**Kick-off: UV disinfection robot for our wards**

Our hospital group disinfects vacated rooms with hand-placed UV-C lamp stands. Staff wheel them about, wait and come back. Technical services will build a mobile robot instead: it maps a room, drives itself to set points and burns its lamps there. We need 20 a year, built and repaired by our own workshop.

**Light and power**
- Eight of the 36 W T8 UV-C tubes we stock (G13 caps, 1,199 mm between cap faces), shining all round.
- Direct light at least from 0.35 to 1.3 m above the floor.
- 1.5 hours at 400 W total draw, from a 25.6 V battery to suit our ward chargers.

**Getting about**
- At most 850 mm long, 500 mm wide and 1.9 m high; turns on the spot within a 1 m circle.
- At most 50 kg.
- At least 0.4 m/s on dry indoor floors.
- Climbs 1:12 ramps and holds there unpowered. Crosses 10 mm sills bevelled 1:2.
- Stops at the head of a stair on a level floor before a wheel goes over.
- Can be wheeled by hand when its drives are off.

**Knocks**
- Stays upright under a 50 N sideways push at 1.2 m.
- Takes a 300 N knock on a corner and 150 N on the stop button.

**Safety**
- Lamps burn only at rest in an empty room. They are armed from outside the shut door, and go out if anyone enters.
- One stop within reach from every side, another for the operator outside. Both cut lamps and drives without software.
- Touchable metal near mains wiring is earthed.
- Everything in the lamps' light must bear 254 nm UV-C.

**Service**
- Fuses can be reached without taking the robot apart. Battery and electronics come out without cutting a lead.

---

## What the ramp, the push and the tubes demand

The tubes set the height: 1.2 m of glass above a platform puts a light, tall tower on a narrow base. I take 38 kg as the design mass, but a tally of pieces comes nearer 41 kg, so I size the drives for 41.

- **Ramp:** 41 × 9.81 / 12 = 34 N. Add 8 N of rolling drag and 20 N to accelerate at 0.5 m/s²: 62 N.
- **Push:** 50 N at 1.2 m is 60 N m about the floor.
- **Energy:** 400 W for 1.5 h is 600 Wh.

## Three choices that shape the robot

| Question | Option | Result |
|---|---|---|
| Wheels | Driven pair at one end, castors at the other | With the axle 281.5 mm off centre, the far corners sweep a 1.35 m circle. Out. |
| | Driven pair in the middle, fixed, four castors | At the foot of a 1:12 ramp the driven wheels hang 11.7 mm clear. Out. |
| | **Driven pair in the middle, sprung** | Turns within 0.83 m and keeps its grip. |
| Tower | Posts outside the tubes | Each post shades the room. Out. |
| | **One mast inside the ring of tubes** | Shades only inward light, and its slots carry the leads. |
| Floor plate | Aluminium, 4.76 mm | 3.3 kg; leaves about 8 N of reserve at a 50 N push, too little for an estimate. Out. |
| | **Steel, 4.76 mm** | 9.5 kg at floor level adds about 10 N to the push it bears. |

The base is 740 × 452 mm. Its four round lobes let the castors stand wide, on 563 × 350 mm. The walls between lie 28 mm back, so the rear switch grip stays inside the outline.

## Wheels that follow the floor

Each 125 mm wheel has a 36:1 gear motor: 3 N m rated, 6 N m peak, 83 rpm, so 0.54 m/s. The motor drivers cap it at 0.42 m/s, so that it stops short of a stair. The ramp needs 62 × 0.0625 / 2 = 1.9 N m per wheel.

If the gearbox shaft carried the wheel, every bump would load it 43 mm from the gearbox face. Instead the axle runs in two 6001 bearings, and the tyre's mid-plane is only 4 mm beyond the outer one's centre. The motor shaft floats in the axle's keyed socket. At 6 N m its key sees 1,200 N on 1.2 × 11 mm, or 91 MPa. The dished hub reaches back over the bearings, which lets both motors lie in line with 4 mm between them.

Each motor carrier slides on two 10 mm rods, 14.5 mm down and 12 mm up; ramp foot and crest each use 11.7 mm. Two springs of 1.04 N/mm press it down with 76 N, 46 N at full droop. With the drive units' own weight that leaves about 124 N on the pair, or 62 N of grip at a friction of 0.5, against 42 N for a steady climb.

Spring-applied brakes hold 0.12 × 36 = 4.3 N m per wheel; the ramp asks 1.1. A RUN/PUSH toggle lifts them for wheeling by hand.

## Keeping a tall tower upright

The castors carry about 218 N, so the pair on the pushed side lifts at 109 × 0.35 / 1.2 = 32 N. The body then heels. Four skids, 8 mm above the floor, catch it. Flush with the lobes' edge they would hold up to about 61 N by my estimate. They stand 20 mm further out, which adds 402 × 0.02 / 1.2 = 7 N and makes it 68 N. With half the weight on each of two, 201 N at 20 mm bends a skid at about 9 MPa.

The mast is 30 × 30 profile. The push gives 52 N m at the deck, about 22 MPa over a section modulus of 2,400 mm³. Four milled brackets take it through the deck sheet into the frame. The pulled foot screw sees 52,000 / 120 = 433 N, which bends the 8 mm foot at 33 MPa.

Two 232 mm plates hold the tubes on a 200 mm circle, with 1.5 mm end play. The glass shines from 0.30 to 1.47 m.

## Materials and processes for twenty a year

Twenty a year pays for no tooling, so nearly everything starts from sheet, bar, profile or a printer. Which of these processes the workshop has is still to be asked.

| Pieces | Material | Process |
|---|---|---|
| Deck, fuse cover, holder plates, lidar plate, lidar shade, board tray | aluminium 5052 | laser; tray and shade folded; deck and cover powder coated, deck then countersunk |
| 12 wall panels, hatch | steel DC01 | laser, panels folded, powder coat |
| Floor plate | steel S235 | laser, powder coat |
| Castor brackets, battery tray, strap | steel S235 | laser, fold, zinc |
| Frame, mast | aluminium 6063 profile | saw, drill, tap |
| Corner and step posts, skids, stop housing | ASA | filament printing |
| Carriers, mast brackets | aluminium 6061 | milling |
| Bearing housings, stop sleeves; hubs | aluminium 6061; 7075 | turning |
| Strap posts | aluminium 6061 hexagon | saw, tap |
| Axles; guide rods | steel C45; hardened shafting | turning, grinding |
| Bearing spacers | stainless 303 | turning |
| Suspension springs | spring steel | coiling |
| Control and driver boards | FR4 | board making |

A press brake folds along straight lines, so the wall is flat panels joined by printed curved posts. Printing asks for bevelled tongues that need no support.

Bought: tubes, holders, ballasts, motors, castors, lidar, battery, inverter, computer, switchgear and sensors.

## Light only in an empty room

Four radars look out through the plastic corner posts and a fifth from the mast top. Lamp contactor and inverter need a clear signal from all five, plus a latch armed by radio from outside the shut door. A dead radar therefore also puts the lamps out. So does every move, since it trips the radars. The mast-top button and a radio stop each have a contact in both contactor coils.

A sensor in each corner watches the floor 83 mm ahead of its trailing castor and drops the drive contactor without software.

## Leads

Upper lamp leads run down the mast's slots, and the stop lead down its core. Under the deck, trunking carries long leads over the wheels. Everything from deck and tower meets in one plug behind the rear hatch. Deck, tower, floor plate and all ballasts are earthed.

## Building it and opening it

Castors, drive units, battery tray and electronics go on the floor plate, followed by the frame, battery, walls, deck, tower, ballasts and tubes. The hatch's four screws open the way to the blade fuses and the plug. Four more hold a cover in the deck above the battery's main fuse, which is changed with the main switch off, the charger unplugged and an insulated key. For battery or boards, the plug is pulled, the tubes are twisted out, the deck and foot screws are undone, and the deck lifts off with its tower.

## Check against the brief

| Target | Verdict |
|---|---|
| Eight tubes, light 0.35–1.3 m | Met: 0.30–1.47 m |
| 25.6 V, 1.5 h at 400 W | Met on paper: 768 Wh less 20% reserve gives 1.5 h, with nothing left for ageing; whether the hospitals take a larger battery or replace this one early is yet to be settled with them |
| 850 × 500 × 1,900 mm; 1 m circle | Met: 740 × 492 × 1,700 mm over the skids; 0.83 m |
| 50 kg | Met by estimate, 38 to 41 kg before cables; to be weighed |
| 0.4 m/s | Met: 0.42 m/s, the cap in the motor drivers; 0.54 m/s without it |
| 1:12 ramp, climb and hold | Met by calculation for a steady climb and for holding. A start at the ramp's foot needs all of the 62 N of grip, so it is to be tested, and the drivers set to start more gently if it slips. |
| 10 mm sill | To be tested: 12 mm of upward stroke suffices, but driven wheels need a friction of about 0.5 on the bevel, all that I assume, and drag comes on top. If a run-up doesn't carry them over, the tyres must grip better. Cross it square on. |
| Stair edge | To be tested: from 0.54 m/s it would take about 70 mm to stop, with 83 mm available straight ahead. Just after it has been wheeled back the castor still leads and only 47 mm is left, so the motor drivers cap the speed at 0.42 m/s. With (402 − 218) × 0.5 = 92 N of grip and 8 N of drag, about 60 of the 70 mm are braking and 10 delay, so the cap leaves 60 × (0.42 / 0.54)² + 10 × 0.42 / 0.54 = 44 mm. That spares only 3 mm, so friction and delay are to be measured. If they use it up, the robot must go slower until its castors trail. |
| Wheeled by hand | Missed: there is no handle, so it is pushed by its body. With a flat battery the brakes stay on. It needs a waist-high handle that is taken off before the lamps burn and lifts the brakes only while gripped, lest it roll off down a ramp, and a reserve battery for them. The handle's seat, its grip switch and the reserve's charging are still to be worked out; the model that follows has none of this, and its release waits for it. |
| 50 N push | To be tested: it heels, and the skids should hold it |
| 300 N corner knock | To be tested: 300 × 134 / 4 over the bare curved wall's 710 mm³ is 14 MPa, across the print's layers |
| 150 N on stop | To be tested |
| Lamp interlocks, two stops | Not shown yet: the circuit is only described, and must be drawn and its faults worked through before release; radar coverage to be tested in furnished rooms. The mast-top button is within reach, 1.70 m up and at most 415 mm in from the edge |
| Earthing | To be tested: floor plate, deck, tower and ballasts are earthed by leads, but wall panels, hatch, frame, fuse cover and lidar shade only through their screws, so serrated washers under these bite through the paint. The side lobes' lower screws bear on the plastic skids; their panels are earthed at the deck screws, whose countersinks are cut after coating and stay bare. The tube plates have no serrated washers between them and the mast, and need them or a lead. The resistance of each path is to be measured |
| UV-C resistance | To be tested over time; PTFE, ETFE and silicone chosen for it, ASA only for sunlight, but lidar, stop button, ballast terminals and crimp caps are of ordinary plastics. So aluminium tape covers the step posts and the skids, which stand out from under the deck, silicone sleeves cover the crimp caps, and an earthed aluminium shade keeps direct light off the lidar; the upper plate shades the stop button. The terminals face outward 148 mm from the middle line and the tubes reach only 113 mm, so no direct light falls on them. Powder coat, lamp holders, lead clips and the stop lead do stand in the light: their makers must show that they bear 254 nm, or they are changed |
| Fuses within reach | Met: blade and charging fuses are reached at the rear; the battery's 40 A main fuse would need the deck off, so the deck has a screwed cover above it |
| Battery and electronics out without cutting a lead | Met: the 160 mm battery passes the frame's 167 mm gap. But two screws of the board tray and both of the fuse block lie under frame rails, so the fuse block and the inverter beneath the tray need an angled key or the frame off |

Three weak spots remain. A push beyond about 68 N can topple it, and the width allowed leaves the skids only 4 mm more on each side. The tower and the ballasts hide part of the lidar's rear view, and the leg of its shade stands within that part. The controller, whose mapping and driving software isn't in the model yet, must therefore never drive the robot backwards: it turns on the spot, and keeps out of gaps too narrow for that. A turn still swings the rear corners 45 mm beyond the base's end, where the lidar cannot see a leg. So the controller must hold the wheels to 0.1 m/s in a turn: the corners then move at 0.1 × 415 / 174 = 0.24 m/s, and 92 N of grip presses them on a leg with about 92 × 174 / 415 = 39 N. Nothing feels that touch yet: the rear corners need a contact strip that drops the drive contactor. On a 1:12 descent braking from 0.42 m/s takes about 60 mm against the 47 mm left after it has been wheeled back, so a ramp that ends at a stair is out of bounds.

design.py (build123d, millimetres) builds the pieces and their assembly, and ends with product, the parts list, where each made piece names the folder of its shop programs. Its other words: bodies: what moves as one, the first standing still; joins: how the copies of a body hold; joints: a tree, each at 0 in the pose drawn; holds_by: the pair that keeps a setting, or hand, or load; stops: copies that meet at the end of a range; rolls: how it runs on the floor; springs: their two ends; cables: drawn only; order: each copy with the way it comes from, and how far; show: about six seconds of the product at work; along: threaded on before the wire is fixed; in_place: wound, tied or threaded where it sits; yearly: how many are made in a year; spec: the ratings, loads, sizes and flows of such a product; turn: leaves its place by turning; drives: what moves each axis. Part 1 of 4:

FILE: design.py
"""UV-C disinfection robot: a sprung two-wheel platform with a tower of eight lamps. The lidar end, -x, is the front."""
import math

from build123d import *

# ---------------------------------------------------------------- sizes
# Base
BASE_L, BASE_W = 740, 452  # over the corner lobes
RECESS = 28  # of the four walls between the lobes
CORNER_R = 52
STEP_L, STEP_R = 58, 20  # the curved step from a wall to a lobe
SIDE_L, END_L = 374, 136  # the recessed walls
SIDE_LOBE_L = (BASE_L - SIDE_L) / 2 - STEP_L - CORNER_R
END_LOBE_L = (BASE_W - END_L) / 2 - STEP_L - CORNER_R
WALL_H = 134
FLOOR_Z = 26  # top of the floor plate
DECK_Z = FLOOR_Z + WALL_H  # underside of the deck
FLOOR_T, STEEL_T = 4.76, 2.28  # stock gauges of steel; floor and walls are of steel to steady the tower
PLATE_T, SHEET_T = 3.04, 1.52  # deck and plates; wall panels and board tray
TOP_Z = DECK_Z + PLATE_T
EDGE_BREAK = 0.4  # round deck and floor plate and their large openings, and on the side panels' cut edges; the smaller sheets are tumbled
SEAM = 0.5  # between a panel and a post, for the powder and the print's tolerance
FLANGE, LIP, FLANGE_SCREW = 16, 12, 9  # the panels' folded edges and their screw line
REAR_T, REAR_FLANGE, REAR_SCREW = 2.28, 18, 12  # the rear panel is thicker, for the main switch and round the hatch
SIDE_SCREWS, END_SCREWS = (-130, 130), (-42, 42)  # along the lower flanges
LOBE_FLANGE, LOBE_WELL, LOBE_SCREWS = 14, 47, (-31, 31)  # a side lobe's lower flange is broken where the castor swings
POST_WALL, TONGUE_L = 5, 10
BOSS_D, BOSS_IN, PILOT_D, PILOT_L = 11, 10, 2.8, 21  # screw bosses of the posts
DECK_PIN, DECK_PIN_L, DECK_PIN_FLANGE, DECK_PIN_PLAY = 5, 6, 6.5, 0.8  # ISO 13918 UT, welded under the deck by capacitor discharge; they hold the posts' tops
STEP_BOSSES = ((-23, BOSS_IN), (23, BOSS_IN - RECESS))
CORNER_BOSSES = (11, 79)  # degrees round a corner post
RADAR_R, RADAR_Z = 44, 92  # the pad inside a corner post
CLEAR = {3: 3.4, 4: 4.5, 5: 5.5, 6: 6.6, 8: 9}  # clearance holes
CLINCH = {3: (4.2, 6.3, 1.5), 4: (5.4, 7.9, 2), 5: (6.4, 8.7, 2), 6: (8.7, 11, 4)}  # clinch nut: hole, body, height
SINK_D = 6.8  # countersink for ISO 10642 M3
FLOOR_HOLE = 4  # for the screws of panels and posts
TOOTHED = {3: (3.2, 6, 0.4), 4: (4.3, 8, 0.5), 5: (5.3, 10, 0.6)}  # DIN 6798 A: bore, outside, thickness
CONTACT_WASHER = (5.1, 12, 1.1)  # NF E 25-511 M, pressed flat; it bridges the mast's slot under the tower's earth lug
SPLIT = {4: (4.1, 7.6, 0.9), 5: (5.1, 9.2, 1.2)}  # DIN 127 B

# Frame of 20 x 20 T-slot profile
RAIL = 20
RAIL_SLOT = (6.2, 1.6, 11.2, 6.1, 4.2)  # opening, lip, chamber, depth, core hole
RAIL_Z = DECK_Z - RAIL / 2
RAIL_Y, LEG_X, END_RAIL_X = 142, 190, 240
LEG_L = WALL_H - RAIL
CROSS_L, LONG_L = 2 * RAIL_Y - RAIL, 2 * END_RAIL_X + RAIL
HEAD_BORE, HEAD_DEPTH, END_THREAD = 9, 6.2, 14  # counterbores for M5 heads; tapped ends
DUCT, DUCT_WALL, DUCT_ENDS, DUCT_Z = 12, 1, (-230, 90), 149  # trunking on the long rails takes the leads over the wheels
CLIP_Y, CLIP_D, CLIP_BAND, CLIP_SCREW = 112, 6, 1.2, 11  # P-clips hold the battery's leads under the cross rails

# Tower
MAST, MAST_L = 30, 1480
MAST_TOP = TOP_Z + MAST_L
MAST_SLOT = (8.2, 2.1, 16.5, 9, 6.8)
CORE_THREAD = 20  # M8 in its foot keeps it on the deck when that is lifted off
STOP_BOX, STOP_BOX_R, STOP_BOX_H, STOP_WALL = 46, 6, 36, 3  # the stop button's housing caps the mast, and puts the button at 1.7 m
STOP_SOCKET, STOP_SOCKET_L, STOP_NECK, STOP_NECK_L = MAST + 0.3, 18, 26, 2  # it stands on the mast's end by the ledge round its neck
STOP_HEAD_D, STOP_RISE, STOP_TRAVEL, STOP_DEEP, TOWER_RADAR_Z = 29, 21, 4, 28, 21
TOWER_LEAD_D, EXIT_D, EXIT_BORE, EXIT_Z = 3.5, 8, 6.4, 216.5  # their lead runs down the core hole, shielded from light and lamp leads, and out between the brackets
TIE_Z, TIE_W, TIE_T = (322, 589, 856, 1123, 1460), 2.5, 1  # ties round the mast keep the lamp leads in its slots
SLOT_FLOOR, SLOT_MOUTH, SLOT_WING = (1.85, 7.9), (1.85, 11.5), (5.8, 11)  # where a lamp lead lies in a slot, across and out
TRIM_L, TRIM_SEAT, TRIM_BACK, TRIM_LEG, TRIM_T = 20, 17, 1.7, 4, 1.2  # edge trim lines each holder plate where the leads pass
BRACKET_L, BRACKET_H, BRACKET_W, BRACKET_T, BRACKET_BEVEL, BRACKET_R = 52, 45, 28, 8, 6, 7
BRACKET_FOOT_HOLE, BRACKET_BACK_HOLE = 38, 27
FOOT_R = MAST / 2 + BRACKET_FOOT_HOLE  # the screws of the tower's foot
LINK_L = 2 * FOOT_R - RAIL
TUBES, TUBE_R = 8, 100
TUBE_D, TUBE_L, CAP_L = 25.8, 1199, 14  # T8
PIN_D, PIN_L, PIN_PITCH = 2.4, 7, 12.7  # G13
HOLDER_BACK, HOLDER_FRONT, HOLDER_W, HOLDER_H, HOLDER_FLOOR = 17, 13, 29, 20, 9
HOLDER_SCREW, HOLDER_PEG, PEG_D = -12, 9.5, 3  # from the tube's axis, outward
DISC_D, DISC_Z = 232, 273  # the holder plates; top of the lower one
TUBE_PLAY = 1.5  # end play, for the tube's tolerance and the mast's sway; the upper plate rests on two gauge rods while its brackets are tightened
UPPER_Z = DISC_Z + TUBE_L + TUBE_PLAY + 2 * HOLDER_FLOOR  # underside of the upper one
LEAD_R, GROMMET_D = 72.5, 7  # where the lamp leads pass the plates
BALLAST_X, BALLAST_PITCH = 92, 33  # the first of the row
BALLAST_L, BALLAST_W, BALLAST_H, BALLAST_SCREWS, BALLAST_FOOT = 296, 32, 28, 314, 1
LEAD_D, BUNDLE_D, SPLICE_D, SPLICE_L = 3.5, 12, 11, 24  # a twin lead, eight of them tied, a crimp cap of the 230 V leads
FEED_D, CORE_D, CORES_D = 4.5, 1.8, 8.8  # the 230 V cord; a single core, 0.75 mm2 in PTFE; eighteen of them tied
SKIRT_D, SKIRT_L = 9.4, 10  # inside a crimp cap
LIDAR_X, LIDAR_D, LIDAR_H, LIDAR_BASE_H, LIDAR_HEAD_D = -291, 76, 41, 26, 70
LIDAR_SCREWS, LIDAR_PLATE_W = 40, 70

# Drive unit; U_ sizes run outward along the axle from the gearbox's face
WHEEL_D, RIM_D, RIM_WALL, RIM_LIP, WHEEL_W, WEB_T = 125, 105, 4, 2, 30, 13
WEB_HOLES, WEB_HOLE_D, WEB_PCD = 6, 22, 62
AXLE_Z = WHEEL_D / 2
MOTOR_D, GEAR_L, CAN_L, BRAKE_L, ENCODER_L = 42, 39, 66, 14, 9
MOTOR_SHAFT, MOTOR_SHAFT_L, MOTOR_BOSS, MOTOR_PCD = 10, 20, 25, 35
CARRIER_L, CARRIER_T, CARRIER_WALL, CARRIER_R, POCKET_D = 104, 24, 5, 4, 44
CARRIER_UP, CARRIER_DOWN = 34, 21  # from the axle to the bushes' flanges
BELLY_DOWN, BELLY_L, BELLY_ROOT, BELLY_R = 25.5, 36, 56, 8  # under the pocket; it dips into a notch of the floor
MOTOR_PILOT, LEAD_IN = MOTOR_BOSS + 0.1, 0.5
HOUSING_THREAD, AXLE_THREAD, RUN_OUT = 12, 11, 4  # tapped depths, and the drilled hole beyond them
MOTOR_Y = RAIL_Y - CARRIER_T / 2
ROD_X, ROD_D, ROD_PLAY = 40, 10, 0.04
BUSH_D, BUSH_L, BUSH_FLANGE, BUSH_T = 12, 12, 18, 1
DROOP, BUMP = AXLE_Z - CARRIER_DOWN - BUSH_T - FLOOR_Z, 12  # the foot and the crest of a 1:12 ramp each take 11.7
SPRING_Z = AXLE_Z + CARRIER_UP + BUSH_T
SLEEVE_D, SEAT_D, SEAT_T = 13.5, 20, 4
SLEEVE_L, ROD_L = DECK_Z - RAIL - SPRING_Z - BUMP, LEG_L - SEAT_T
SPRING_D, SPRING_WIRE, SPRING_COILS, SPRING_FREE = 18, 1.5, 11, 75  # 1.04 N/mm: 38 N as fitted, 23 N at full droop, 51 N at full bump; the drive wheels take the 46% of the weight that braking needs
SPRING_L = SLEEVE_L + BUMP - SEAT_T
AXLE_D, SOCKET_D, SOCKET_BORE, SOCKET_L = 12, 16, 10.1, 16.5  # the gearbox's keyed shaft floats in the axle's socket, and bears none of the wheel's load
TIGHT, SLIDING = 0.01, -0.02  # on the axle: the 6001 seats are 12 k6; the wheel slides on
BEARING_D, BEARING_W, SPACER_L = 28, 8, 3  # 6001
INNER_SPACER, OUTER_SPACER = (12.2, 16.5), (24, 27.8)  # bore, outside
CLIP_T, GROOVE_D, GROOVE_W = 1.2, 29.4, 1.3  # DIN 472
KEY_B, KEY_L, KEY_DEPTH, KEYWAY_DEPTH = 4, 12, 2.5, 1.8  # DIN 6885
MOTOR_KEY_B, MOTOR_KEY_L, MOTOR_KEY_DEPTH, SOCKET_KEYWAY = 3, 14, 1.8, 1.4  # DIN 6885; 90 MPa on its flank at 6 N m
CHIP_HOLE, CHIP_HOLE_AT = 4, 14  # a cross hole, in which the socket's blind keyway runs out
SPIGOT_L, HOUSING_FLANGE, HOUSING_FLANGE_T, HOUSING_PCD, NOSE_D, NOSE_LIP = 7, 66, 6, 54, 38, 2
SPIGOT_D, MOUTH_D, MOUTH_L, MOUTH_CONE = POCKET_D - 0.04, 30, 3, 2
U_SOCKET, U_MOTOR_KEY, U_BEARING = 5.5, 11, 24
U_SEAT_END = U_BEARING + 2 * BEARING_W + SPACER_L
U_WEB = U_SEAT_END + SPACER_L
U_OUT = U_WEB + WEB_T
U_AXLE_END = U_OUT - 0.5  # short of the hub's face, so that the end screw clamps the stack
WHEEL_Y = MOTOR_Y + U_OUT - WHEEL_W / 2
WELL_L, WELL_IN, NOTCH_IN, RELIEF = 124, 156, 128, 2.5  # the notches in the floor for the wheel and for the carrier's belly

# Castors
CASTOR_X, CASTOR_Y, CASTOR_WELL = BASE_L / 2 - CORNER_R - SIDE_LOBE_L / 2, 175, 92  # as far out as they can swing inside the lobes
CASTOR_D, CASTOR_W, CASTOR_H, CASTOR_TRAIL, CASTOR_PLATE, CASTOR_HOLES = 50, 20, 70, 18, 60, 48  # for level floors, 1:12 ramps and bevelled sills to 13 mm
CASTOR_HAT = (CASTOR_WELL, CASTOR_H - FLOOR_Z, 136, 66)  # inside width and height, length over the feet, depth
CASTOR_FEET, CASTOR_CORNER = (118, 24), 16
SKID_L, SKID_W, SKID_OUT, SKID_H, SKID_RAMP, SKID_EAR, SKID_R = 74, 34, 20, 13.5, 16, 5.5, 3  # anti-tip skids that stand out from the lobes' edge, 8 above the floor; the castor that trails each meets a sill's 1:2 bevel first, and lifts it over

# Electrics
BATTERY_X, BATTERY, BATTERY_GRIP = -146, (160, 230, 106), (80, 100, 32)  # the recess round its handle
POLE_X, POLE_Y, POLE_Z = 66, 99, 76  # in the battery's notched corners
MAIN_FUSE, MAIN_FUSE_H, FUSE_BORE, FUSE_BUSH_T, WASHER_T = 22, 12, 8.4, 2, 1.6
BATTERY_ROOM = (BATTERY[0] + 2, BATTERY[1] + 2)
PAD, PAD_Y, PAD_T, PAD_SQUEEZE = (20, 55), 82, 3, 1
STRAP_L, STRAP_W, STRAP_H, STRAP_SCREWS = 262, 30, 14, 248  # strap and battery both pass through the frame
STRAP_POST, STRAP_POST_L = 10, STEEL_T + BATTERY[2] + PAD_T - PAD_SQUEEZE
TRAY_L, TRAY_SCREWS = 202, (187, 120)
TRAY_LIPS, TRAY_LIP_H, TRAY_R = (60, 76), 16, 8  # lips at the battery's ends and sides
INVERTER_X, INVERTER, INVERTER_SCREWS = 125, (108, 210, 55), (80, 226)
SHELF_HAT, SHELF_SCREWS = (116, 64, 154, 204), (138, 160)  # the board tray over the inverter
STANDOFF_L, BOARD_T = 10, 1.6
BOARD_Z = FLOOR_Z + SHELF_HAT[1] + STANDOFF_L
CONTROL, DRIVER, BOARD_EDGE, BOARD_R, DRIVER_Y = (100, 90), (96, 50), 5, 2, 74
CONTROL_SOCKETS = {"encoder": (-31, 38), "driver": (-15, 38), "front corner": (1, 38), "rear corner": (15, 38), "coil": (30, 38)}  # at +y, and again at -y
EDGE_SOCKETS = {name: (43, y) for name, y in (("tower", 24), ("supply", 7.5), ("push", -4), ("fan", -14), ("charger", -22.5), ("inverter", -31))}
RADIO_SOCKET, USB_SOCKET = (7, -25), (-48, 0)
DRIVER_SOCKETS = {"motor": (-41, 0), "supply": (41, 0), "signal": (9, -19)}
COMPUTER_X, COMPUTER, COMPUTER_SCREWS = -291, (80, 100), (58, 86)
CONVERTER_AT, CONVERTER, CONVERTER_SCREWS = (-286, -80), (50, 36, 20), 62
CONTACTOR_X, CONTACTOR_Y, CONTACTOR, CONTACTOR_SCREWS = 235, 88, (34, 34, 42), 46
FUSES_X, FUSES, FUSES_SCREWS = 237, (46, 96, 34), 110
RADIO_AT, RADIO, RADIO_SCREWS, AERIAL_L = (135, -152), (56, 36, 24), 68, 50
CONNECTOR, CONNECTOR_SCREWS, CONNECTOR_FOOT = (56, 18, 16), 68, 3  # the lid's socket, on the rear rail just inside the hatch
PLUG, PLUG_NOSE = (46, 16, 26), (40, 12, 8)
LEAD_CLIP, LEAD_CLIP_T, LEAD_CLIP_ROOM = 19, 1.5, (10, 4.6)
LEAD_CLIP_AT = ((64, 105), (140, 184), (281.5, 100))  # two on the deck, one under it
DROP_R, DROP_D, DROP_COLLAR, DROP_L, DROP_NOSE, DROP_ROOM = 41, 8, 10, 30, 8.5, (11.2, 40)  # a sensor in each corner looks at the floor, 83 ahead of its castor and 28 outside it
EAR_T, EAR = 2, 6  # mounting ears of the bought units: thickness, reach past the screw
EARTH_AT, BOND_AT, DECK_EARTH_AT, RING_EARTH_AT, TOWER_EARTH_Z = (85, -160), (30, 100), (240, 186), (106, 173), 217
GLAND_AT, TOWER_GLAND_AT = (290, 188), (212, 186)  # in the deck, behind the ballasts
EARTH_LUG, TOWER_LUG, POLE_LUG = (4.3, 8.5, 0.8, 7, 4, 4.8), (5.3, 12, 1, 9, 4, 4.8), (6.4, 12, 1, 12.2, 5.6, 6.2)  # hole, ring, thickness, neck, barrel and its length
FUSE_LUG = (FUSE_BORE, 14, *POLE_LUG[2:])
FAN, FAN_T, FAN_HOLES, FAN_BORE, FAN_HUB, FAN_FLANGE = 60, 25, 50, 57, 31, 4
FAN_AT, PUSH_AT, SWITCH_AT, CHARGE_AT, HOLDER_AT = (0, 90), (4, 34), (34, 34), (-43, 32), (-13, 32)  # on the rear panel
HATCH, HATCH_R, HATCH_SCREWS, HATCHWAY, HATCHWAY_CORNER = (120, 72), 4, (104, 56), (110, 64), 16  # it carries the fan; a hand reaches the fuses and the lid's plug through it
HOLDER_DEEP = 30  # of the charging fuse
FUSE_COVER_AT, FUSE_COVER, FUSE_COVER_SCREWS, FUSE_OPENING = (-96, 97), (74, 70), (48, 56), (62, 42)  # in the deck, above the battery's main fuse and clear of the rails
SHADE, SHADE_X, SHADE_R, SHADE_Z = (116, 100), 19, 20, LIDAR_H - RAIL - PLATE_T + 4  # over the lidar, and towards the tubes; its underside above the deck
SHADE_LEG, SHADE_LEG_X, SHADE_FOOT, SHADE_SCREWS = 30, 84, 103, (95, 18)  # the leg hides only what the ballasts hide already
GRILLE_W, GRILLE_PITCH = 4, 7
PANEL_HOLE = {6: 6.2, 8: 8.2, 12: 12.2, 16: 16.2, 22: 22.3}  # for threaded bushes
KEY_NOTCH = {16: (1.7, 17.9), 22: (3.2, 24.1)}  # IEC 60947-5-1: its width, and the size over hole and notch
FLATS, KEY_PLAY = {12: 11, 16: 14.8}, 0.2  # across the bushes of fuse holder and charge socket

UP = (Align.CENTER, Align.CENTER, Align.MIN)
HANG = (Align.CENTER, Align.CENTER, Align.MAX)
FLIP = Rot(180, 0, 0)
SIDES = (-1, 1)


# ---------------------------------------------------------------- places
def each(*lists):
    """Every place of the first list, carried on by every place of the next."""
    return list(lists[0]) if len(lists) == 1 else [a * b for a in lists[0] for b in each(*lists[1:])]


def on(places, local):
    return [place * local for place in places]


def grid(dx, dy):
    return [Pos(x, y) for x in sorted({-dx / 2, dx / 2}) for y in sorted({-dy / 2, dy / 2})]


def ring(radius, count, start=0):
    return [Rot(0, 0, start + 360 * k / count) * Pos(radius, 0) for k in range(count)]


def plan(places):
    return [(place.position.X, place.position.Y) for place in places]


def board_holes(size):
    return grid(size[0] - 2 * BOARD_EDGE, size[1] - 2 * BOARD_EDGE)


def facing(x, z):
    """On a panel's outer face, z pointing outward."""
    return Pos(x, 0, z) * Rot(90, 0, 0)


def lobes(walls, length, lobe):
    return each(walls, [Pos(s * (length / 2 + STEP_L + lobe / 2), -RECESS) for s in SIDES])


def steps_beside(walls, length):
    """One step post serves both hands: the left one stands on its head."""
    return each(walls, [Pos(0, 0, WALL_H / 2) * Rot(0, a, 0) * Pos(length / 2 + STEP_L / 2, 0) for a in (0, 180)])


def flange_screws(panels, spots):
    return each(panels, [Pos(x, REAR_SCREW if panels is REAR_PANEL else FLANGE_SCREW) for x in spots])


SIDE_WALLS = [Rot(0, 0, a) * Pos(0, RECESS - BASE_W / 2, FLOOR_Z) for a in (0, 180)]
REAR, FRONT = ([Rot(0, 0, a) * Pos(0, RECESS - BASE_L / 2, FLOOR_Z)] for a in (90, 270))
REAR_PANEL = on(REAR, Pos(0, SHEET_T - REAR_T))  # its back lies on the same tongues as the thin panels'
SIDE_LOBES, END_LOBES = lobes(SIDE_WALLS, SIDE_L, SIDE_LOBE_L), lobes(REAR + FRONT, END_L, END_LOBE_L)
PANELS = {  # places, screws of the lower flange, screws of the upper flange
    "Side panel": (SIDE_WALLS, SIDE_SCREWS, (0,)), "Side lobe panel": (SIDE_LOBES, LOBE_SCREWS, (0,)), "End lobe panel": (END_LOBES, (0,), (0,)),
    "Front panel": (FRONT, END_SCREWS, ()), "Rear panel": (REAR_PANEL, END_SCREWS, ())}
LOW_SCREWS = [place for panels, low, _ in PANELS.values() for place in flange_screws(panels, low)]
SKID_SCREWS = flange_screws(SIDE_LOBES, LOBE_SCREWS)
HIGH_SCREWS = [place for panels, _, high in PANELS.values() for place in flange_screws(panels, high)]
CORNERS = [Pos(x * (BASE_L / 2 - CORNER_R), y * (BASE_W / 2 - CORNER_R), FLOOR_Z) * Rot(0, 0, 90 * k) for k, (x, y) in enumerate(((1, 1), (-1, 1), (-1, -1), (1, -1)))]
STEPS = steps_beside(SIDE_WALLS, SIDE_L) + steps_beside(REAR + FRONT, END_L)
CORNER_BOSS_PLACES = [Rot(0, 0, a) * Pos(CORNER_R - BOSS_IN, 0) for a in CORNER_BOSSES]
POST_SCREWS = plan(each(CORNERS, CORNER_BOSS_PLACES) + each(STEPS, [Pos(*p) for p in STEP_BOSSES]))
LEGS, RODS = grid(2 * LEG_X, 2 * RAIL_Y), grid(2 * ROD_X, 2 * RAIL_Y)
LONG_RAILS = [Rot(0, 0, a) * Pos(0, RAIL_Y, RAIL_Z) for a in (0, 180)]
MAST_RAILS = [Rot(0, 0, a) * Pos(0, FOOT_R, RAIL_Z) for a in (90, 270)]
CROSS_X = (-END_RAIL_X, -FOOT_R, FOOT_R, END_RAIL_X)
DOWN_X = (-LEG_X, -ROD_X, ROD_X, LEG_X)
CASTORS = on(grid(2 * CASTOR_X, 2 * CASTOR_Y), Pos(0, 0, CASTOR_H) * Rot(0, 0, 180))
ROLLER = Pos(-CASTOR_TRAIL, 0, CASTOR_D / 2 - CASTOR_H) * Rot(90, 0, 0)  # a castor's axle
CASTOR_BRACKETS = on(grid(2 * CASTOR_X, 2 * CASTOR_Y), Pos(0, 0, FLOOR_Z))
CASTOR_FOOT_SCREWS = each(CASTOR_BRACKETS, grid(*CASTOR_FEET))
DRIVES = [Location(Plane((0, s * MOTOR_Y, AXLE_Z), x_dir=(-s, 0, 0), z_dir=(0, s, 0))) for s in SIDES]  # left, right; local y is up
MOTOR_SCREWS, HOUSING_SCREWS, WEB_OPENINGS = ring(MOTOR_PCD / 2, 4, 45), ring(HOUSING_PCD / 2, 4, 45), ring(WEB_PCD / 2, WEB_HOLES, 30)
GUIDES = [Pos(x * ROD_X, s * RAIL_Y) for s in SIDES for x in SIDES]
STRAP_AT = Pos(BATTERY_X, 0, FLOOR_Z + STRAP_POST_L)
STRAP_POSTS = each([Pos(BATTERY_X, 0, FLOOR_Z)], grid(0, STRAP_SCREWS))
TRAY_FEET = each([Pos(BATTERY_X, 0, FLOOR_Z)], grid(*TRAY_SCREWS))
BATTERY_AT = Pos(BATTERY_X, 0, FLOOR_Z + STEEL_T)
SHELF = Pos(INVERTER_X, 0, FLOOR_Z)
CONTACTORS = [Pos(CONTACTOR_X, s * CONTACTOR_Y, FLOOR_Z) for s in SIDES]  # drives, lamps
UNIT_EARS = (each([SHELF], grid(*INVERTER_SCREWS)) + each(CONTACTORS, grid(CONTACTOR_SCREWS, 0))
             + each([Pos(FUSES_X, 0, FLOOR_Z)], grid(0, FUSES_SCREWS)) + each([Pos(*CONVERTER_AT, FLOOR_Z)], grid(CONVERTER_SCREWS, 0))
             + each([Pos(*RADIO_AT, FLOOR_Z)], grid(RADIO_SCREWS, 0)))
SHELF_FEET = each([SHELF], grid(*SHELF_SCREWS))
FLOOR_NUTS = UNIT_EARS + SHELF_FEET + TRAY_FEET + [Pos(*EARTH_AT, FLOOR_Z)]
DROP_PLACE = Rot(0, 0, 45) * Pos(DROP_R, 0)
DROP_SENSORS = on(CORNERS, DROP_PLACE)
CONNECTOR_AT = Location(Plane((END_RAIL_X + RAIL / 2, 0, RAIL_Z), x_dir=(0, 1, 0), z_dir=(1, 0, 0)))
CONNECTOR_EARS = each([CONNECTOR_AT], grid(CONNECTOR_SCREWS, 0))
LEAD_CLIPS = [Pos(*LEAD_CLIP_AT[0], TOP_Z), Pos(*LEAD_CLIP_AT[1], TOP_Z) * Rot(0, 0, -90), Pos(*LEAD_CLIP_AT[2], DECK_Z) * FLIP]
GLANDS = [Pos(*spot, TOP_Z) for spot in (GLAND_AT, TOWER_GLAND_AT)]
CLIPS = [Pos(x, s * CLIP_Y, DECK_Z - RAIL) * Rot(0, 0, -90 * s) * FLIP for s in SIDES for x in (FOOT_R, END_RAIL_X)]
SHELF_STANDOFFS = board_holes(CONTROL) + each(grid(0, 2 * DRIVER_Y), board_holes(DRIVER))
COMPUTER_STANDOFFS = each([Pos(COMPUTER_X, 0, FLOOR_Z - FLOOR_T)], grid(*COMPUTER_SCREWS))
COMPUTER_Z = FLOOR_Z - FLOOR_T + STANDOFF_L
LIDAR_AT = Pos(LIDAR_X, 0, DECK_Z - RAIL)
LIDAR_PLATE_SCREWS = each([Pos(-END_RAIL_X - LIDAR_X, 0)], grid(0, LIDAR_SCREWS))
BALLASTS = [Pos(BALLAST_X + k * BALLAST_PITCH, 0, TOP_Z) for k in range(TUBES)]
BALLAST_FEET = each(BALLASTS, grid(0, BALLAST_SCREWS))
EARTHS = [Pos(*EARTH_AT, FLOOR_Z) * Rot(0, 0, 90), Pos(*BOND_AT, TOP_Z) * Rot(0, 0, -90), Pos(*DECK_EARTH_AT, TOP_Z), Pos(*RING_EARTH_AT, TOP_Z) * Rot(0, 0, 180)]
TOWER_EARTH = Pos(0, MAST / 2, TOWER_EARTH_Z) * Rot(-90, 0, 0)
EARTH_TAGS, TOWER_TAG = on(EARTHS, Pos(0, 0, TOOTHED[4][2])), TOWER_EARTH * Pos(0, 0, CONTACT_WASHER[2])
STOP_AT = Pos(0, 0, MAST_TOP + STOP_BOX_H)
STOP_BOX_SCREWS = on(ring(MAST / 2, 2), Pos(0, 0, -STOP_SOCKET_L / 2) * Rot(0, 90, 0))  # about the mast's top
EXIT = Pos(MAST / 2, 0, EXIT_Z) * Rot(0, 90, 0)
COVER_FEET = each([Pos(*FUSE_COVER_AT, TOP_Z)], grid(*FUSE_COVER_SCREWS)) + each([Pos(LIDAR_X + SHADE_SCREWS[0], 0, TOP_Z)], grid(0, SHADE_SCREWS[1]))  # of fuse cover and lidar shade
DECK_NUTS = BALLAST_FEET + EARTHS[1:] + COVER_FEET
POLES = [BATTERY_AT * Pos(POLE_X, POLE_Y, POLE_Z + MAIN_FUSE_H), BATTERY_AT * Pos(POLE_X, -POLE_Y, POLE_Z)]  # plus, on its fuse; minus
FUSE_AT = BATTERY_AT * Pos(POLE_X, POLE_Y, POLE_Z)
DISCS = [Pos(0, 0, DISC_Z), Pos(0, 0, UPPER_Z) * FLIP]  # z points to the tubes
HOLDERS = each(DISCS, ring(TUBE_R, TUBES))
TUBE_PLACES = on(ring(TUBE_R, TUBES), Pos(0, 0, DISC_Z + HOLDER_FLOOR))
FOOT_BRACKETS = each([Pos(0, 0, TOP_Z)], ring(MAST / 2, 4))
DISC_BRACKETS = each(on(DISCS, Pos(0, 0, -PLATE_T) * FLIP), ring(MAST / 2, 2))
BRACKET_BACKS = on(FOOT_BRACKETS + DISC_BRACKETS, Pos(0, 0, BRACKET_BACK_HOLE) * Rot(0, 90, 0))


# ---------------------------------------------------------------- shared sketches and features
def base_outline():
    """The plan of deck and floor plate: four round lobes with a recessed wall between each two."""
    x, y = BASE_L / 2, BASE_W / 2
    side, end = (SIDE_L + STEP_L) / 2, (END_L + STEP_L) / 2
    quarter = [(x - RECESS, end - RECESS / 2), (x, end + RECESS / 2), (x, y), (side + RECESS / 2, y), (side - RECESS / 2, y - RECESS)]
    half = quarter + [(-a, b) for a, b in reversed(quarter)]
    with BuildSketch() as outline:
        Polygon(*half, *[(-a, -b) for a, b in half], align=None)
        corners = [v for v in outline.vertices() if abs(v.X) + abs(v.Y) > x + y - 1]
        fillet([v for v in outline.vertices() if v not in corners], STEP_R)
        fillet([v for v in outline.vertices() if abs(v.X) + abs(v.Y) > x + y - 1], CORNER_R)
    return outline.sketch


def slot_section(size, slot):
    """A square T-slot profile with four slots and a core hole."""
    opening, lip, chamber, depth, core = slot
    face, floor = size / 2, size / 2 - depth
    web = 0.055 * size
    right = [(opening / 2, face), (opening / 2, face - lip), (chamber / 2, face - lip), (chamber / 2, chamber / 2 + web), (floor - web, floor)]
    with BuildSketch() as section:
        RectangleRounded(size, size, 0.075 * size)
        with PolarLocations(0, 4):
            Polygon(*reversed(right), *[(-x, y) for x, y in right], align=None, mode=Mode.SUBTRACT)
        Circle(core / 2, mode=Mode.SUBTRACT)
    return section.sketch


def bent_section(middle, t):
    """Sheet of thickness t along a middle line, bent at an inside radius of t."""
    with BuildSketch() as section:
        with BuildLine():
            FilletPolyline(*middle, radius=1.5 * t)
        trace(line_width=t)
    return section.sketch.clean()


def hat_section(hat, t):
    width, height, length, _ = hat
    right = [((width + t) / 2, height + t / 2), ((width + t) / 2, t / 2), (length / 2, t / 2)]
    return Plane.XZ * bent_section([(-x, z) for x, z in reversed(right)] + right, t)


def panel_section(upper=FLANGE, lower=FLANGE, t=SHEET_T):
    return Plane.YZ * bent_section([(lower, t / 2), (t / 2, t / 2), (t / 2, WALL_H - t / 2), (upper, WALL_H - t / 2)], t)


def tongue_section(height):
    """The tongue of a post that lies behind the next panel, drawn in XY; both ends are bevelled, to print without support."""
    root, tip = height / 2 - 4, height / 2 - 4 - TONGUE_L
    with BuildSketch() as section:
        Polygon((0, -root), (TONGUE_L, -tip), (TONGUE_L, tip), (0, root), align=None)
    return section.sketch


def turned(*points):
    """A half section (r, z) to revolve about Z."""
    with BuildSketch(Plane.XZ) as section:
        Polygon(*points, align=None)
    return section.sketch


def drill(places, d, depth=None):
    """Holes in the part that is being built, along each place's -z, or right through."""
    for place in places:
        add(place * (Solid.make_cylinder(d / 2, depth, Plane.XY.offset(-depth)) if depth else Solid.make_cylinder(d / 2, 400, Plane.XY.offset(-200))), mode=Mode.SUBTRACT)


def open_wires(face):
    """What a hand meets of a plate's face: its outline, and the openings for lidar, main fuse and castors."""
    return [face.outer_wire(), *[wire for wire in face.inner_wires() if wire.bounding_box().size.X > FUSE_OPENING[0] - 1]]


def open_edges(plate):
    return [edge for face in plate.faces().filter_by(Plane.XY) for wire in open_wires(face) for edge in wire.edges()]


def holes(*rows):
    """A sketch of round holes; each row is a diameter and its centres."""
    with BuildSketch() as sketch:
        for d, centres in rows:
            with Locations(*centres):
                Circle(d / 2)
    return sketch.sketch


def grille():
    """The fan's finger-safe outlet: level slots within its bore."""
    with BuildSketch() as sketch:
        for k in range(-3, 4):
            with Locations((0, k * GRILLE_PITCH)):
                SlotOverall(2 * math.sqrt((FAN_BORE / 2) ** 2 - (k * GRILLE_PITCH) ** 2) - 2, GRILLE_W)
    return sketch.sketch


def keyed_hole(d):
    """For a bush of that size, with a notch for its key."""
    width, over = KEY_NOTCH[d]
    with BuildSketch() as hole:
        Circle(PANEL_HOLE[d] / 2)
        Rectangle(width, over - PANEL_HOLE[d] / 2, align=(Align.CENTER, Align.MIN))
    return hole.sketch


def flatted_hole(d):
    with BuildSketch() as hole:
        Circle(PANEL_HOLE[d] / 2)
        Rectangle(FLATS[d] + KEY_PLAY, 2 * d, mode=Mode.INTERSECT)
    return hole.sketch


def bush_key(d, length):
    """Adds the key of a panel bush, from z = 0 down."""
    width, over = KEY_NOTCH[d]
    add(Solid.make_box(width - KEY_PLAY, over - PANEL_HOLE[d] / 2 - KEY_PLAY, length, Plane(((KEY_PLAY - width) / 2, 0, -length))))


def bush_flats(d, z0, z1):
    """Cuts the two flats of a panel bush."""
    for turn in (0, 180):
        add(Rot(0, 0, turn) * Solid.make_box(d, d, z1 - z0, Plane((FLATS[d] / 2, -d / 2, z0))), mode=Mode.SUBTRACT)


def rear_openings():
    """The hatchway, and a hole for each control; none that is worked by twisting can turn in its hole."""
    with BuildSketch() as sketch:
        with Locations(FAN_AT):
            Rectangle(*HATCHWAY)
        chamfer(sketch.vertices(), HATCHWAY_CORNER)
        fillet(sketch.vertices(), HATCH_R)
        add(holes((PANEL_HOLE[6], [PUSH_AT]), (CLINCH[3][0], plan(each([Pos(*FAN_AT)], grid(*HATCH_SCREWS))))))
        add([Pos(*SWITCH_AT) * keyed_hole(22), Pos(*CHARGE_AT) * flatted_hole(16), Pos(*HOLDER_AT) * flatted_hole(12)])
    return sketch.sketch


# ---------------------------------------------------------------- body
def deck_blank():
    with BuildSketch() as blank:
        add(base_outline())
        add(holes((LIDAR_D + 2, [(LIDAR_X, 0)]), (CLEAR[3], plan(HIGH_SCREWS)), (CLEAR[5], plan(ring(FOOT_R, 4))), (CLEAR[8], [(0, 0)]), (CLINCH[4][0], plan(DECK_NUTS)),
                  (PANEL_HOLE[12], plan(GLANDS))), mode=Mode.SUBTRACT)
        with Locations(FUSE_COVER_AT):
            RectangleRounded(*FUSE_OPENING, HATCH_R, mode=Mode.SUBTRACT)
    return blank.sketch


def make_deck():
    with BuildPart() as deck:
        extrude(deck_blank(), PLATE_T)
        chamfer(open_edges(deck), EDGE_BREAK)
        with Locations(*[(x, y, PLATE_T) for x, y in plan(HIGH_SCREWS)]):  # sunk after coating: the bare cones earth the panels
            CounterSinkHole(CLEAR[3] / 2, SINK_D / 2, counter_sink_angle=90)
    return deck.part


def floor_blank():
    with BuildSketch() as blank:
        add(base_outline())
        for length, inner in ((WELL_L, WELL_IN), (BELLY_ROOT, NOTCH_IN)):  # open, so that a wheel comes off behind its panel; with the castors' wells they let the cooling air in
            with GridLocations(0, inner + BASE_W / 2, 1, 2):
                RectangleRounded(length, BASE_W / 2 - inner, 6, mode=Mode.SUBTRACT)
        add(holes((CASTOR_WELL, plan(CASTORS)), (CLEAR[5], plan(LEGS + RODS + CASTOR_FOOT_SCREWS + STRAP_POSTS)), (CLINCH[4][0], plan(FLOOR_NUTS)),
                  (FLOOR_HOLE, plan(LOW_SCREWS) + POST_SCREWS), (CLINCH[3][0], plan(COMPUTER_STANDOFFS)), (PANEL_HOLE[DROP_D], plan(DROP_SENSORS))), mode=Mode.SUBTRACT)
    return blank.sketch


def make_floor_plate():
    with BuildPart() as floor:
        extrude(floor_blank(), FLOOR_T)
        chamfer(open_edges(floor), EDGE_BREAK)
    return floor.part


def make_wheel_panel(length, lower, well, screws):
    """Its lower flange is broken beside a wheel."""
    with BuildPart() as panel:
        extrude(panel_section(FLANGE, lower), length / 2 - SEAM, both=True)
        Box(well + 2 * RELIEF, 2 * FLANGE, 3 * SHEET_T, align=UP, mode=Mode.SUBTRACT)
        Box(well, SHEET_T, 3 * SHEET_T, align=(Align.CENTER, Align.MIN, Align.MIN))
        drill([Pos(x, FLANGE_SCREW, SHEET_T) for x in screws] + [Pos(0, FLANGE_SCREW, WALL_H)], CLINCH[3][0], SHEET_T)
    return panel.part


def make_side_panel():
    return make_wheel_panel(SIDE_L, FLANGE, WELL_L, SIDE_SCREWS)


def make_side_lobe_panel():
    return make_wheel_panel(SIDE_LOBE_L, LOBE_FLANGE, LOBE_WELL, LOBE_SCREWS)


def make_end_lobe_panel():
    with BuildPart() as panel:
        extrude(panel_section(), END_LOBE_L / 2 - SEAM, both=True)
        drill([Pos(0, FLANGE_SCREW, z) for z in (SHEET_T, WALL_H)], CLINCH[3][0], SHEET_T)
    return panel.part


def make_front_panel():
    with BuildPart() as panel:
        extrude(panel_section(LIP), END_L / 2 - SEAM, both=True)  # a short upper lip, clear of the lidar
        drill([Pos(x, FLANGE_SCREW, SHEET_T) for x in END_SCREWS], CLINCH[3][0], SHEET_T)
    return panel.part


def make_rear_panel():
    with BuildPart() as panel:
        extrude(panel_section(LIP, REAR_FLANGE, REAR_T), END_L / 2 - SEAM, both=True)
        drill([Pos(x, REAR_SCREW, REAR_T) for x in END_SCREWS], CLINCH[3][0], REAR_T)
        extrude(Plane.XZ * rear_openings(), REAR_T, dir=(0, 1, 0), mode=Mode.SUBTRACT)
    return panel.part


def make_hatch():
    with BuildPart() as hatch:
        with BuildSketch():
            RectangleRounded(*HATCH, HATCH_R)
            add([grille(), holes((CLEAR[4], plan(grid(FAN_HOLES, FAN_HOLES))), (CLEAR[3], plan(grid(*HATCH_SCREWS))))], mode=Mode.SUBTRACT)
        extrude(amount=SHEET_T)
    return hatch.part


def make_fuse_cover():
    with BuildPart() as cover:
        with BuildSketch():
            RectangleRounded(*FUSE_COVER, HATCH_R)
            add(holes((CLEAR[4], plan(grid(*FUSE_COVER_SCREWS)))), mode=Mode.SUBTRACT)
        extrude(amount=PLATE_T)
    return cover.part


def make_skid():
    """Its seat lies on z = 0 and the lobe's edge on y = 0; it shares the screws of a side lobe's panel, and is hollowed where the castor swings."""
    end, lead, tip = SKID_L / 2, 2, SKID_L / 2 - SKID_OUT
    right = [(end, 0), (end, SKID_EAR - lead), (end - lead, SKID_EAR), (SKID_RAMP, SKID_EAR)]
    with BuildPart() as skid:
        with BuildSketch(Plane.XZ.offset(SKID_OUT)) as runner:
            Polygon(*right, (0, SKID_H), *[(-x, z) for x, z in reversed(right)], align=None)
            fillet(runner.vertices().group_by(Axis.Y)[-1], SKID_R)
        extrude(amount=-SKID_W)
        with BuildSketch():  # the ends slant back to the lobe, so as not to catch
            Polygon((tip, -SKID_OUT), (end + SKID_OUT, SKID_OUT), (-end - SKID_OUT, SKID_OUT), (-tip, -SKID_OUT), align=None)
        extrude(amount=SKID_H, both=True, mode=Mode.INTERSECT)
        drill([Pos(0, BASE_W / 2 - CASTOR_Y)], CASTOR_WELL)
        drill([Pos(x, FLANGE_SCREW) for x in LOBE_SCREWS], CLEAR[3])
    return skid.part


def post_holes(places):
    """Along each place's -z: a socket for a pin of the deck, and under it the pilot for a screw from the floor; either end may serve for either."""
    mouth, socket_r, depth = DECK_PIN_FLANGE / 2 + 0.5, (DECK_PIN + DECK_PIN_PLAY) / 2, DECK_PIN_L + 0.5
    section = turned((0, 0), (mouth, 0), (mouth, -1.2), (socket_r, -2.2), (socket_r, -depth), (PILOT_D / 2, -depth - 1.5), (PILOT_D / 2, -PILOT_L), (0, -PILOT_L))
    for place in places:
        add(place * Solid.revolve(section.face(), 360, Axis.Z), mode=Mode.SUBTRACT)


def make_corner_post():
    with BuildPart() as post:
        with BuildSketch():
            Circle(CORNER_R)
            Circle(CORNER_R - POST_WALL, mode=Mode.SUBTRACT)
            with Locations(Rot(0, 0, 45) * Pos(RADAR_R, 0)):
                Rectangle(POST_WALL, 32, align=(Align.MIN, Align.CENTER))  # flat pad for the presence radar
            with Locations(*CORNER_BOSS_PLACES):
                Circle(BOSS_D / 2)
                Rectangle(BOSS_IN - POST_WALL / 2, BOSS_D, align=(Align.MIN, Align.CENTER))
            Rectangle(CORNER_R, CORNER_R, align=Align.MIN, mode=Mode.INTERSECT)
        extrude(amount=WALL_H)
        for way, outward in (((-1, 0, 0), (0, 1, 0)), ((0, -1, 0), (1, 0, 0))):
            back = Plane(Vector(outward) * (CORNER_R - POST_WALL) + Vector(0, 0, WALL_H / 2), x_dir=way, z_dir=outward)
            extrude(back * tongue_section(WALL_H), POST_WALL - SHEET_T, dir=outward)
        post_holes(each(CORNER_BOSS_PLACES, [FLIP, Pos(0, 0, WALL_H)]))
        r, high = DROP_ROOM[0] / 2, DROP_ROOM[1]
        add(DROP_PLACE * Solid.revolve(turned((0, 0), (r, 0), (r, high), (0, high + 1.5 * r)).face(), 360, Axis.Z), mode=Mode.SUBTRACT)  # room for the drop sensor
    return post.part


def make_step_post():
    with BuildPart() as post:
        with BuildSketch() as plan_view:
            with BuildLine():
                FilletPolyline((-STEP_L / 2, 0), (-RECESS / 2, 0), (RECESS / 2, -RECESS), (STEP_L / 2, -RECESS), radius=STEP_R)
                offset(amount=POST_WALL, side=Side.LEFT)
            make_face()
            with Locations(*STEP_BOSSES):
                Circle(BOSS_D / 2)
                Rectangle(BOSS_D, BOSS_IN - POST_WALL / 2, align=(Align.CENTER, Align.MAX))
            fillet(plan_view.vertices().sort_by_distance(Vector(STEP_BOSSES[1]) - Vector(BOSS_D, BOSS_D) / 2)[0], 1.5)
        extrude(amount=WALL_H / 2, both=True)
        for s, y in ((-1, 0), (1, -RECESS)):
            back = Plane((s * STEP_L / 2, y + POST_WALL, 0), x_dir=(s, 0, 0), z_dir=(0, -1, 0))
            extrude(back * tongue_section(WALL_H), POST_WALL - SHEET_T, dir=(0, -1, 0))
        post_holes(each([Pos(*p) for p in STEP_BOSSES], [Pos(0, 0, WALL_H / 2), FLIP * Pos(0, 0, WALL_H / 2)]))
    return post.part


# ---------------------------------------------------------------- frame
def make_rail(length, tapped=True, down=(), across=()):
    """Profile along x. Counterbored holes go down from the top, and across from the outer side, +y."""
    with BuildPart() as rail:
        extrude(Plane.YZ * slot_section(RAIL, RAIL_SLOT), length / 2, both=True)
        if tapped:
            drill([Rot(0, a, 0) * Pos(0, 0, length / 2) for a in (90, -90)], 5, END_THREAD)
        mouths = [Pos(x, 0, RAIL / 2) for x in down] + [Pos(x, RAIL / 2, 0) * Rot(-90, 0, 0) for x in across]
        drill(mouths, CLEAR[5], RAIL)
        drill(mouths, HEAD_BORE, HEAD_DEPTH)
    return rail.part


def make_long_rail():
    return make_rail(LONG_L, False, DOWN_X, CROSS_X)


def make_mast_rail():
    return make_rail(CROSS_L, across=(-FOOT_R, FOOT_R))


def make_end_rail():
    return make_rail(CROSS_L)


def make_mast_link():
    return make_rail(LINK_L)


def make_leg():
    return make_rail(LEG_L)


def make_castor_bracket():
    with BuildPart() as bracket:
        extrude(hat_section(CASTOR_HAT, STEEL_T), CASTOR_HAT[3] / 2, both=True)
        ends = bracket.edges().filter_by(Axis.Z).group_by(Axis.X)
        chamfer(ends[0] + ends[-1], CASTOR_CORNER)  # clear of the posts and the drop sensor
        drill(grid(*CASTOR_FEET), CLINCH[5][0])
        drill(grid(CASTOR_HOLES, CASTOR_HOLES), CLINCH[6][0])
    return bracket.part


def tray_floor():
    """The flat of the battery tray, with two ears on each side."""
    with BuildSketch() as floor:
        RectangleRounded(TRAY_L, BATTERY_ROOM[1] - 4 * STEEL_T, TRAY_R)
        Rectangle(TRAY_L, TRAY_LIPS[1] + 2 * RELIEF, mode=Mode.SUBTRACT)
        Rectangle(BATTERY_ROOM[0] - 4 * STEEL_T, TRAY_LIPS[1] + 2 * RELIEF)
        add(holes((CLEAR[4], plan(grid(*TRAY_SCREWS)))), mode=Mode.SUBTRACT)
    return floor.sketch


def make_battery_tray():
    with BuildPart() as tray:
        extrude(tray_floor(), STEEL_T)
        for plane, inside, length in zip((Plane.YZ, Plane.XZ), BATTERY_ROOM[::-1], TRAY_LIPS):
            middle = (inside + STEEL_T) / 2
            lips = bent_section([(-middle, TRAY_LIP_H), (-middle, STEEL_T / 2), (middle, STEEL_T / 2), (middle, TRAY_LIP_H)], STEEL_T)
            extrude(plane * lips, length / 2, both=True)
    return tray.part


def make_battery_strap():
    """A channel, open at the top, that presses the battery into its tray."""
    middle = (STRAP_W - STEEL_T) / 2
    with BuildPart() as strap:
        section = bent_section([(-middle, STRAP_H), (-middle, STEEL_T / 2), (middle, STEEL_T / 2), (middle, STRAP_H)], STEEL_T)
        extrude(Plane.XZ * section, STRAP_L / 2, both=True)
        drill(grid(0, STRAP_SCREWS), CLEAR[5])
    return strap.part


def make_strap_post():
    with BuildPart() as post:
        with BuildSketch():
            RegularPolygon(STRAP_POST / 2, 6, major_radius=False)
        extrude(amount=STRAP_POST_L)
        drill([Pos(0, 0, STRAP_POST_L), FLIP], 5, END_THREAD)
        drill([Pos(0, 0, STRAP_POST_L), FLIP], 4.2, END_THREAD + RUN_OUT)
    return post.part


def make_board_tray():
    with BuildPart() as tray:
        extrude(hat_section(SHELF_HAT, SHEET_T), SHELF_HAT[3] / 2, both=True)
        drill(grid(*SHELF_SCREWS), CLEAR[4])
        drill(SHELF_STANDOFFS, CLINCH[3][0])
    return tray.part


def make_lidar_plate():
    reach = -END_RAIL_X - LIDAR_X + RAIL / 2
    with BuildPart() as plate:
        with BuildSketch():
            with Locations(((reach - LIDAR_PLATE_W / 2) / 2, 0)):
                RectangleRounded(reach + LIDAR_PLATE_W / 2, LIDAR_PLATE_W, 6)
            add(holes((CLEAR[3], plan(grid(LIDAR_SCREWS, LIDAR_SCREWS))), (CLEAR[5], plan(LIDAR_PLATE_SCREWS))), mode=Mode.SUBTRACT)
        extrude(amount=PLATE_T)
    return plate.part


def make_lidar_shade():
    """The lidar's axis is at x = 0, and the foot stands on the deck, z = 0."""
    low, high = PLATE_T / 2, SHADE_Z + PLATE_T / 2
    with BuildPart() as shade:
        leg = bent_section([(SHADE_X, high), (SHADE_LEG_X, high), (SHADE_LEG_X, low), (SHADE_FOOT, low)], PLATE_T)
        extrude(Plane.XZ * leg, SHADE_LEG / 2, both=True)
        with BuildSketch(Plane.XY.offset(SHADE_Z)):
            with Locations((SHADE_X, 0)):
                RectangleRounded(*SHADE, SHADE_R)
        extrude(amount=PLATE_T)
        drill(each([Pos(SHADE_SCREWS[0], 0)], grid(0, SHADE_SCREWS[1])), CLEAR[4])
    return shade.part


def make_board(size):
    with BuildPart() as board:
        with BuildSketch():
            RectangleRounded(*size, BOARD_R)
            add(holes((3.2, plan(board_holes(size)))), mode=Mode.SUBTRACT)
        extrude(amount=BOARD_T)
    return board.part


def make_control_board():
    return make_board(CONTROL)


def make_driver_board():
    return make_board(DRIVER)


# ---------------------------------------------------------------- drive unit
def carrier_outline():
    right = [(BELLY_L / 2, -BELLY_DOWN), (BELLY_ROOT / 2, -CARRIER_DOWN), (CARRIER_L / 2, -CARRIER_DOWN), (CARRIER_L / 2, CARRIER_UP)]
    with BuildSketch() as outline:
        Polygon(*right, *[(-x, y) for x, y in reversed(right)], align=None)
        fillet([v for v in outline.vertices() if abs(v.X) < ROD_X], BELLY_R)
        fillet([v for v in outline.vertices() if abs(v.X) > ROD_X], CARRIER_R)
    return outline.sketch


def make_carrier():
    with BuildPart() as carrier:
        extrude(carrier_outline(), CARRIER_T)
        top = Pos(0, 0, CARRIER_T)
        drill([top], POCKET_D, CARRIER_T - CARRIER_WALL)  # room for the motor's screws; its mouth centres the bearing housing
        drill([top], MOTOR_PILOT)
        drill(MOTOR_SCREWS, CLEAR[4])
        drill(each([top], HOUSING_SCREWS), 4, HOUSING_THREAD)
        drill(each([top], HOUSING_SCREWS), 3.3, HOUSING_THREAD + RUN_OUT)
        drill([Pos(s * ROD_X, 0, CARRIER_T / 2) * Rot(90, 0, 0) for s in SIDES], BUSH_D)  # H7, for the bushes
        mouths = (BUSH_D / 2, POCKET_D / 2)
        chamfer([e for e in carrier.edges().filter_by(GeomType.CIRCLE) if e.radius in mouths and e.arc_center.Z > CARRIER_WALL + 1], LEAD_IN)
    return carrier.part

def make_bearing_housing():
    """The flange's seat lies on z = 0."""
    seat_end = U_SEAT_END - CARRIER_T
    spigot, end, c = SPIGOT_D / 2, seat_end + NOSE_LIP, LEAD_IN
    with BuildPart() as housing:
        revolve(turned((MOUTH_D / 2, -SPIGOT_L), (spigot - c, -SPIGOT_L), (spigot, c - SPIGOT_L), (spigot, 0), (HOUSING_FLANGE / 2, 0), (HOUSING_FLANGE / 2, HOUSING_FLANGE_T),
                       (NOSE_D / 2, HOUSING_FLANGE_T), (NOSE_D / 2, end - c), (NOSE_D / 2 - c, end), (OUTER_SPACER[0] / 2, end), (OUTER_SPACER[0] / 2, seat_end), (BEARING_D / 2, seat_end),
                       (BEARING_D / 2, MOUTH_L - SPIGOT_L), (MOUTH_D / 2, MOUTH_L - SPIGOT_L - MOUTH_CONE)), Axis.Z)  # 6001 seats, 28 H7
        drill([Pos(0, 0, U_BEARING - CARRIER_T)], GROOVE_D, GROOVE_W)  # DIN 472 groove
        drill(HOUSING_SCREWS, CLEAR[4])
    return housing.part


def make_axle():
    """From the socket's mouth, z = 0, to the wheel's end."""
    shoulder, seat_end, end, c = U_BEARING - U_SOCKET, U_SEAT_END - U_SOCKET, U_AXLE_END - U_SOCKET, LEAD_IN
    bore, outside, seat, hub = SOCKET_BORE / 2, SOCKET_D / 2, (AXLE_D + TIGHT) / 2, (AXLE_D + SLIDING) / 2
    with BuildPart() as axle:
        revolve(turned((0, SOCKET_L), (bore, SOCKET_L), (bore, c), (bore + c, 0), (outside, 0), (outside, shoulder), (seat, shoulder),
                       (seat, seat_end), (hub, seat_end + c), (hub, end - c), (hub - c, end), (0, end)), Axis.Z)
        with BuildSketch(Plane.YZ.offset(AXLE_D / 2 - KEY_DEPTH)):  # DIN 6885 keyway for the wheel, open at the end
            with Locations((0, U_WEB - U_SOCKET + KEY_L)):
                SlotOverall(2 * KEY_L, KEY_B, rotation=90)
        extrude(amount=KEY_B, mode=Mode.SUBTRACT)
        drill([Pos(outside, 0, CHIP_HOLE_AT) * Rot(0, 90, 0)], CHIP_HOLE, outside)
        Box(MOTOR_SHAFT / 2 + SOCKET_KEYWAY, MOTOR_KEY_B, CHIP_HOLE_AT, align=(Align.MIN, Align.CENTER, Align.MIN), mode=Mode.SUBTRACT)  # DIN 6885 keyway for the motor
        drill([Pos(0, 0, end)], 5, AXLE_THREAD)
        drill([Pos(0, 0, end)], 4.2, AXLE_THREAD + RUN_OUT)
    return axle.part


def make_ring(bore, outside, length):
    with BuildPart() as part:
        with BuildSketch():
            Circle(outside / 2)
            Circle(bore / 2, mode=Mode.SUBTRACT)
        extrude(amount=length)
    return part.part


def make_inner_spacer():
    return make_ring(*INNER_SPACER, SPACER_L)


def make_outer_spacer():
    return make_ring(*OUTER_SPACER, SPACER_L)


def make_wheel_hub():
    """A dish that reaches back over the bearings; its open side lies on z = 0."""
    rim, inside, floor, c = RIM_D / 2, RIM_D / 2 - RIM_WALL, WHEEL_W - WEB_T, LEAD_IN
    with BuildPart() as hub:
        revolve(turned((inside, 0), (rim - c, 0), (rim, c), (rim, WHEEL_W - RIM_LIP), (rim + RIM_LIP, WHEEL_W - RIM_LIP), (rim + RIM_LIP, WHEEL_W),
                       (AXLE_D / 2, WHEEL_W), (AXLE_D / 2, floor + c), (AXLE_D / 2 + c, floor), (inside, floor)), Axis.Z)
        drill(WEB_OPENINGS, WEB_HOLE_D)
        Box(AXLE_D / 2 + KEYWAY_DEPTH, KEY_B, WHEEL_W, align=(Align.MIN, Align.CENTER, Align.MIN), mode=Mode.SUBTRACT)  # DIN 6885 keyway
    return hub.part


def make_guide_rod():
    with BuildPart() as rod:
        Cylinder((ROD_D - ROD_PLAY) / 2, ROD_L, align=UP)
        chamfer(rod.edges().filter_by(GeomType.CIRCLE), LEAD_IN)
        drill([Pos(0, 0, ROD_L), FLIP], 5, END_THREAD)
        drill([Pos(0, 0, ROD_L), FLIP], 4.2, END_THREAD + RUN_OUT)
    return rod.part


def make_stop_sleeve():
    """Caps a guide rod: its head bridges the rail's slot and seats the spring; its tip is the carrier's upper stop."""
    with BuildPart() as sleeve:
        revolve(turned((CLEAR[5] / 2, 0), (SEAT_D / 2, 0), (SEAT_D / 2, SEAT_T), (SLEEVE_D / 2, SEAT_T), (SLEEVE_D / 2, SLEEVE_L - LEAD_IN), (SLEEVE_D / 2 - LEAD_IN, SLEEVE_L),
                       (ROD_D / 2, SLEEVE_L), (ROD_D / 2, SEAT_T), (CLEAR[5] / 2, SEAT_T)), Axis.Z)
    return sleeve.part


def make_spring():
    return make_ring(SPRING_D - 2 * SPRING_WIRE, SPRING_D, SPRING_L)


# ---------------------------------------------------------------- tower
def make_mast():
    with BuildPart() as mast:
        extrude(slot_section(MAST, MAST_SLOT), MAST_L)
        drill([FLIP], 8, CORE_THREAD)
        drill([Pos(0, 0, -TOP_Z) * EXIT], EXIT_D, MAST / 2)
    return mast.part


def make_stop_housing():
    """The mast's top lies on z = 0. Radar, nut and contacts go in through the neck."""
    room = STOP_BOX - 2 * STOP_WALL
    flare = STOP_NECK_L + (room - STOP_NECK) / 2
    with BuildPart() as housing:
        with BuildSketch(Plane.XY.offset(-STOP_SOCKET_L)):
            RectangleRounded(STOP_BOX, STOP_BOX, STOP_BOX_R)
        extrude(amount=STOP_SOCKET_L + STOP_BOX_H)
        chamfer(housing.edges().filter_by(Plane.XY), 1)
        with BuildSketch():
            RectangleRounded(STOP_SOCKET, STOP_SOCKET, 1.5)
        extrude(amount=-STOP_SOCKET_L, mode=Mode.SUBTRACT)
        chamfer(housing.faces().sort_by(Axis.Z)[0].inner_wires()[0].edges(), 1)
        for z, size in ((0, STOP_NECK), (STOP_NECK_L, STOP_NECK), (flare, room), (STOP_BOX_H - STOP_WALL, room)):
            with BuildSketch(Plane.XY.offset(z)):
                RectangleRounded(size, size, STOP_BOX_R - STOP_WALL)
        loft(ruled=True, mode=Mode.SUBTRACT)
        extrude(Plane.XY.offset(STOP_BOX_H) * keyed_hole(16), STOP_WALL, dir=(0, 0, -1), mode=Mode.SUBTRACT)
        drill(STOP_BOX_SCREWS[:1], CLEAR[5])
    return housing.part
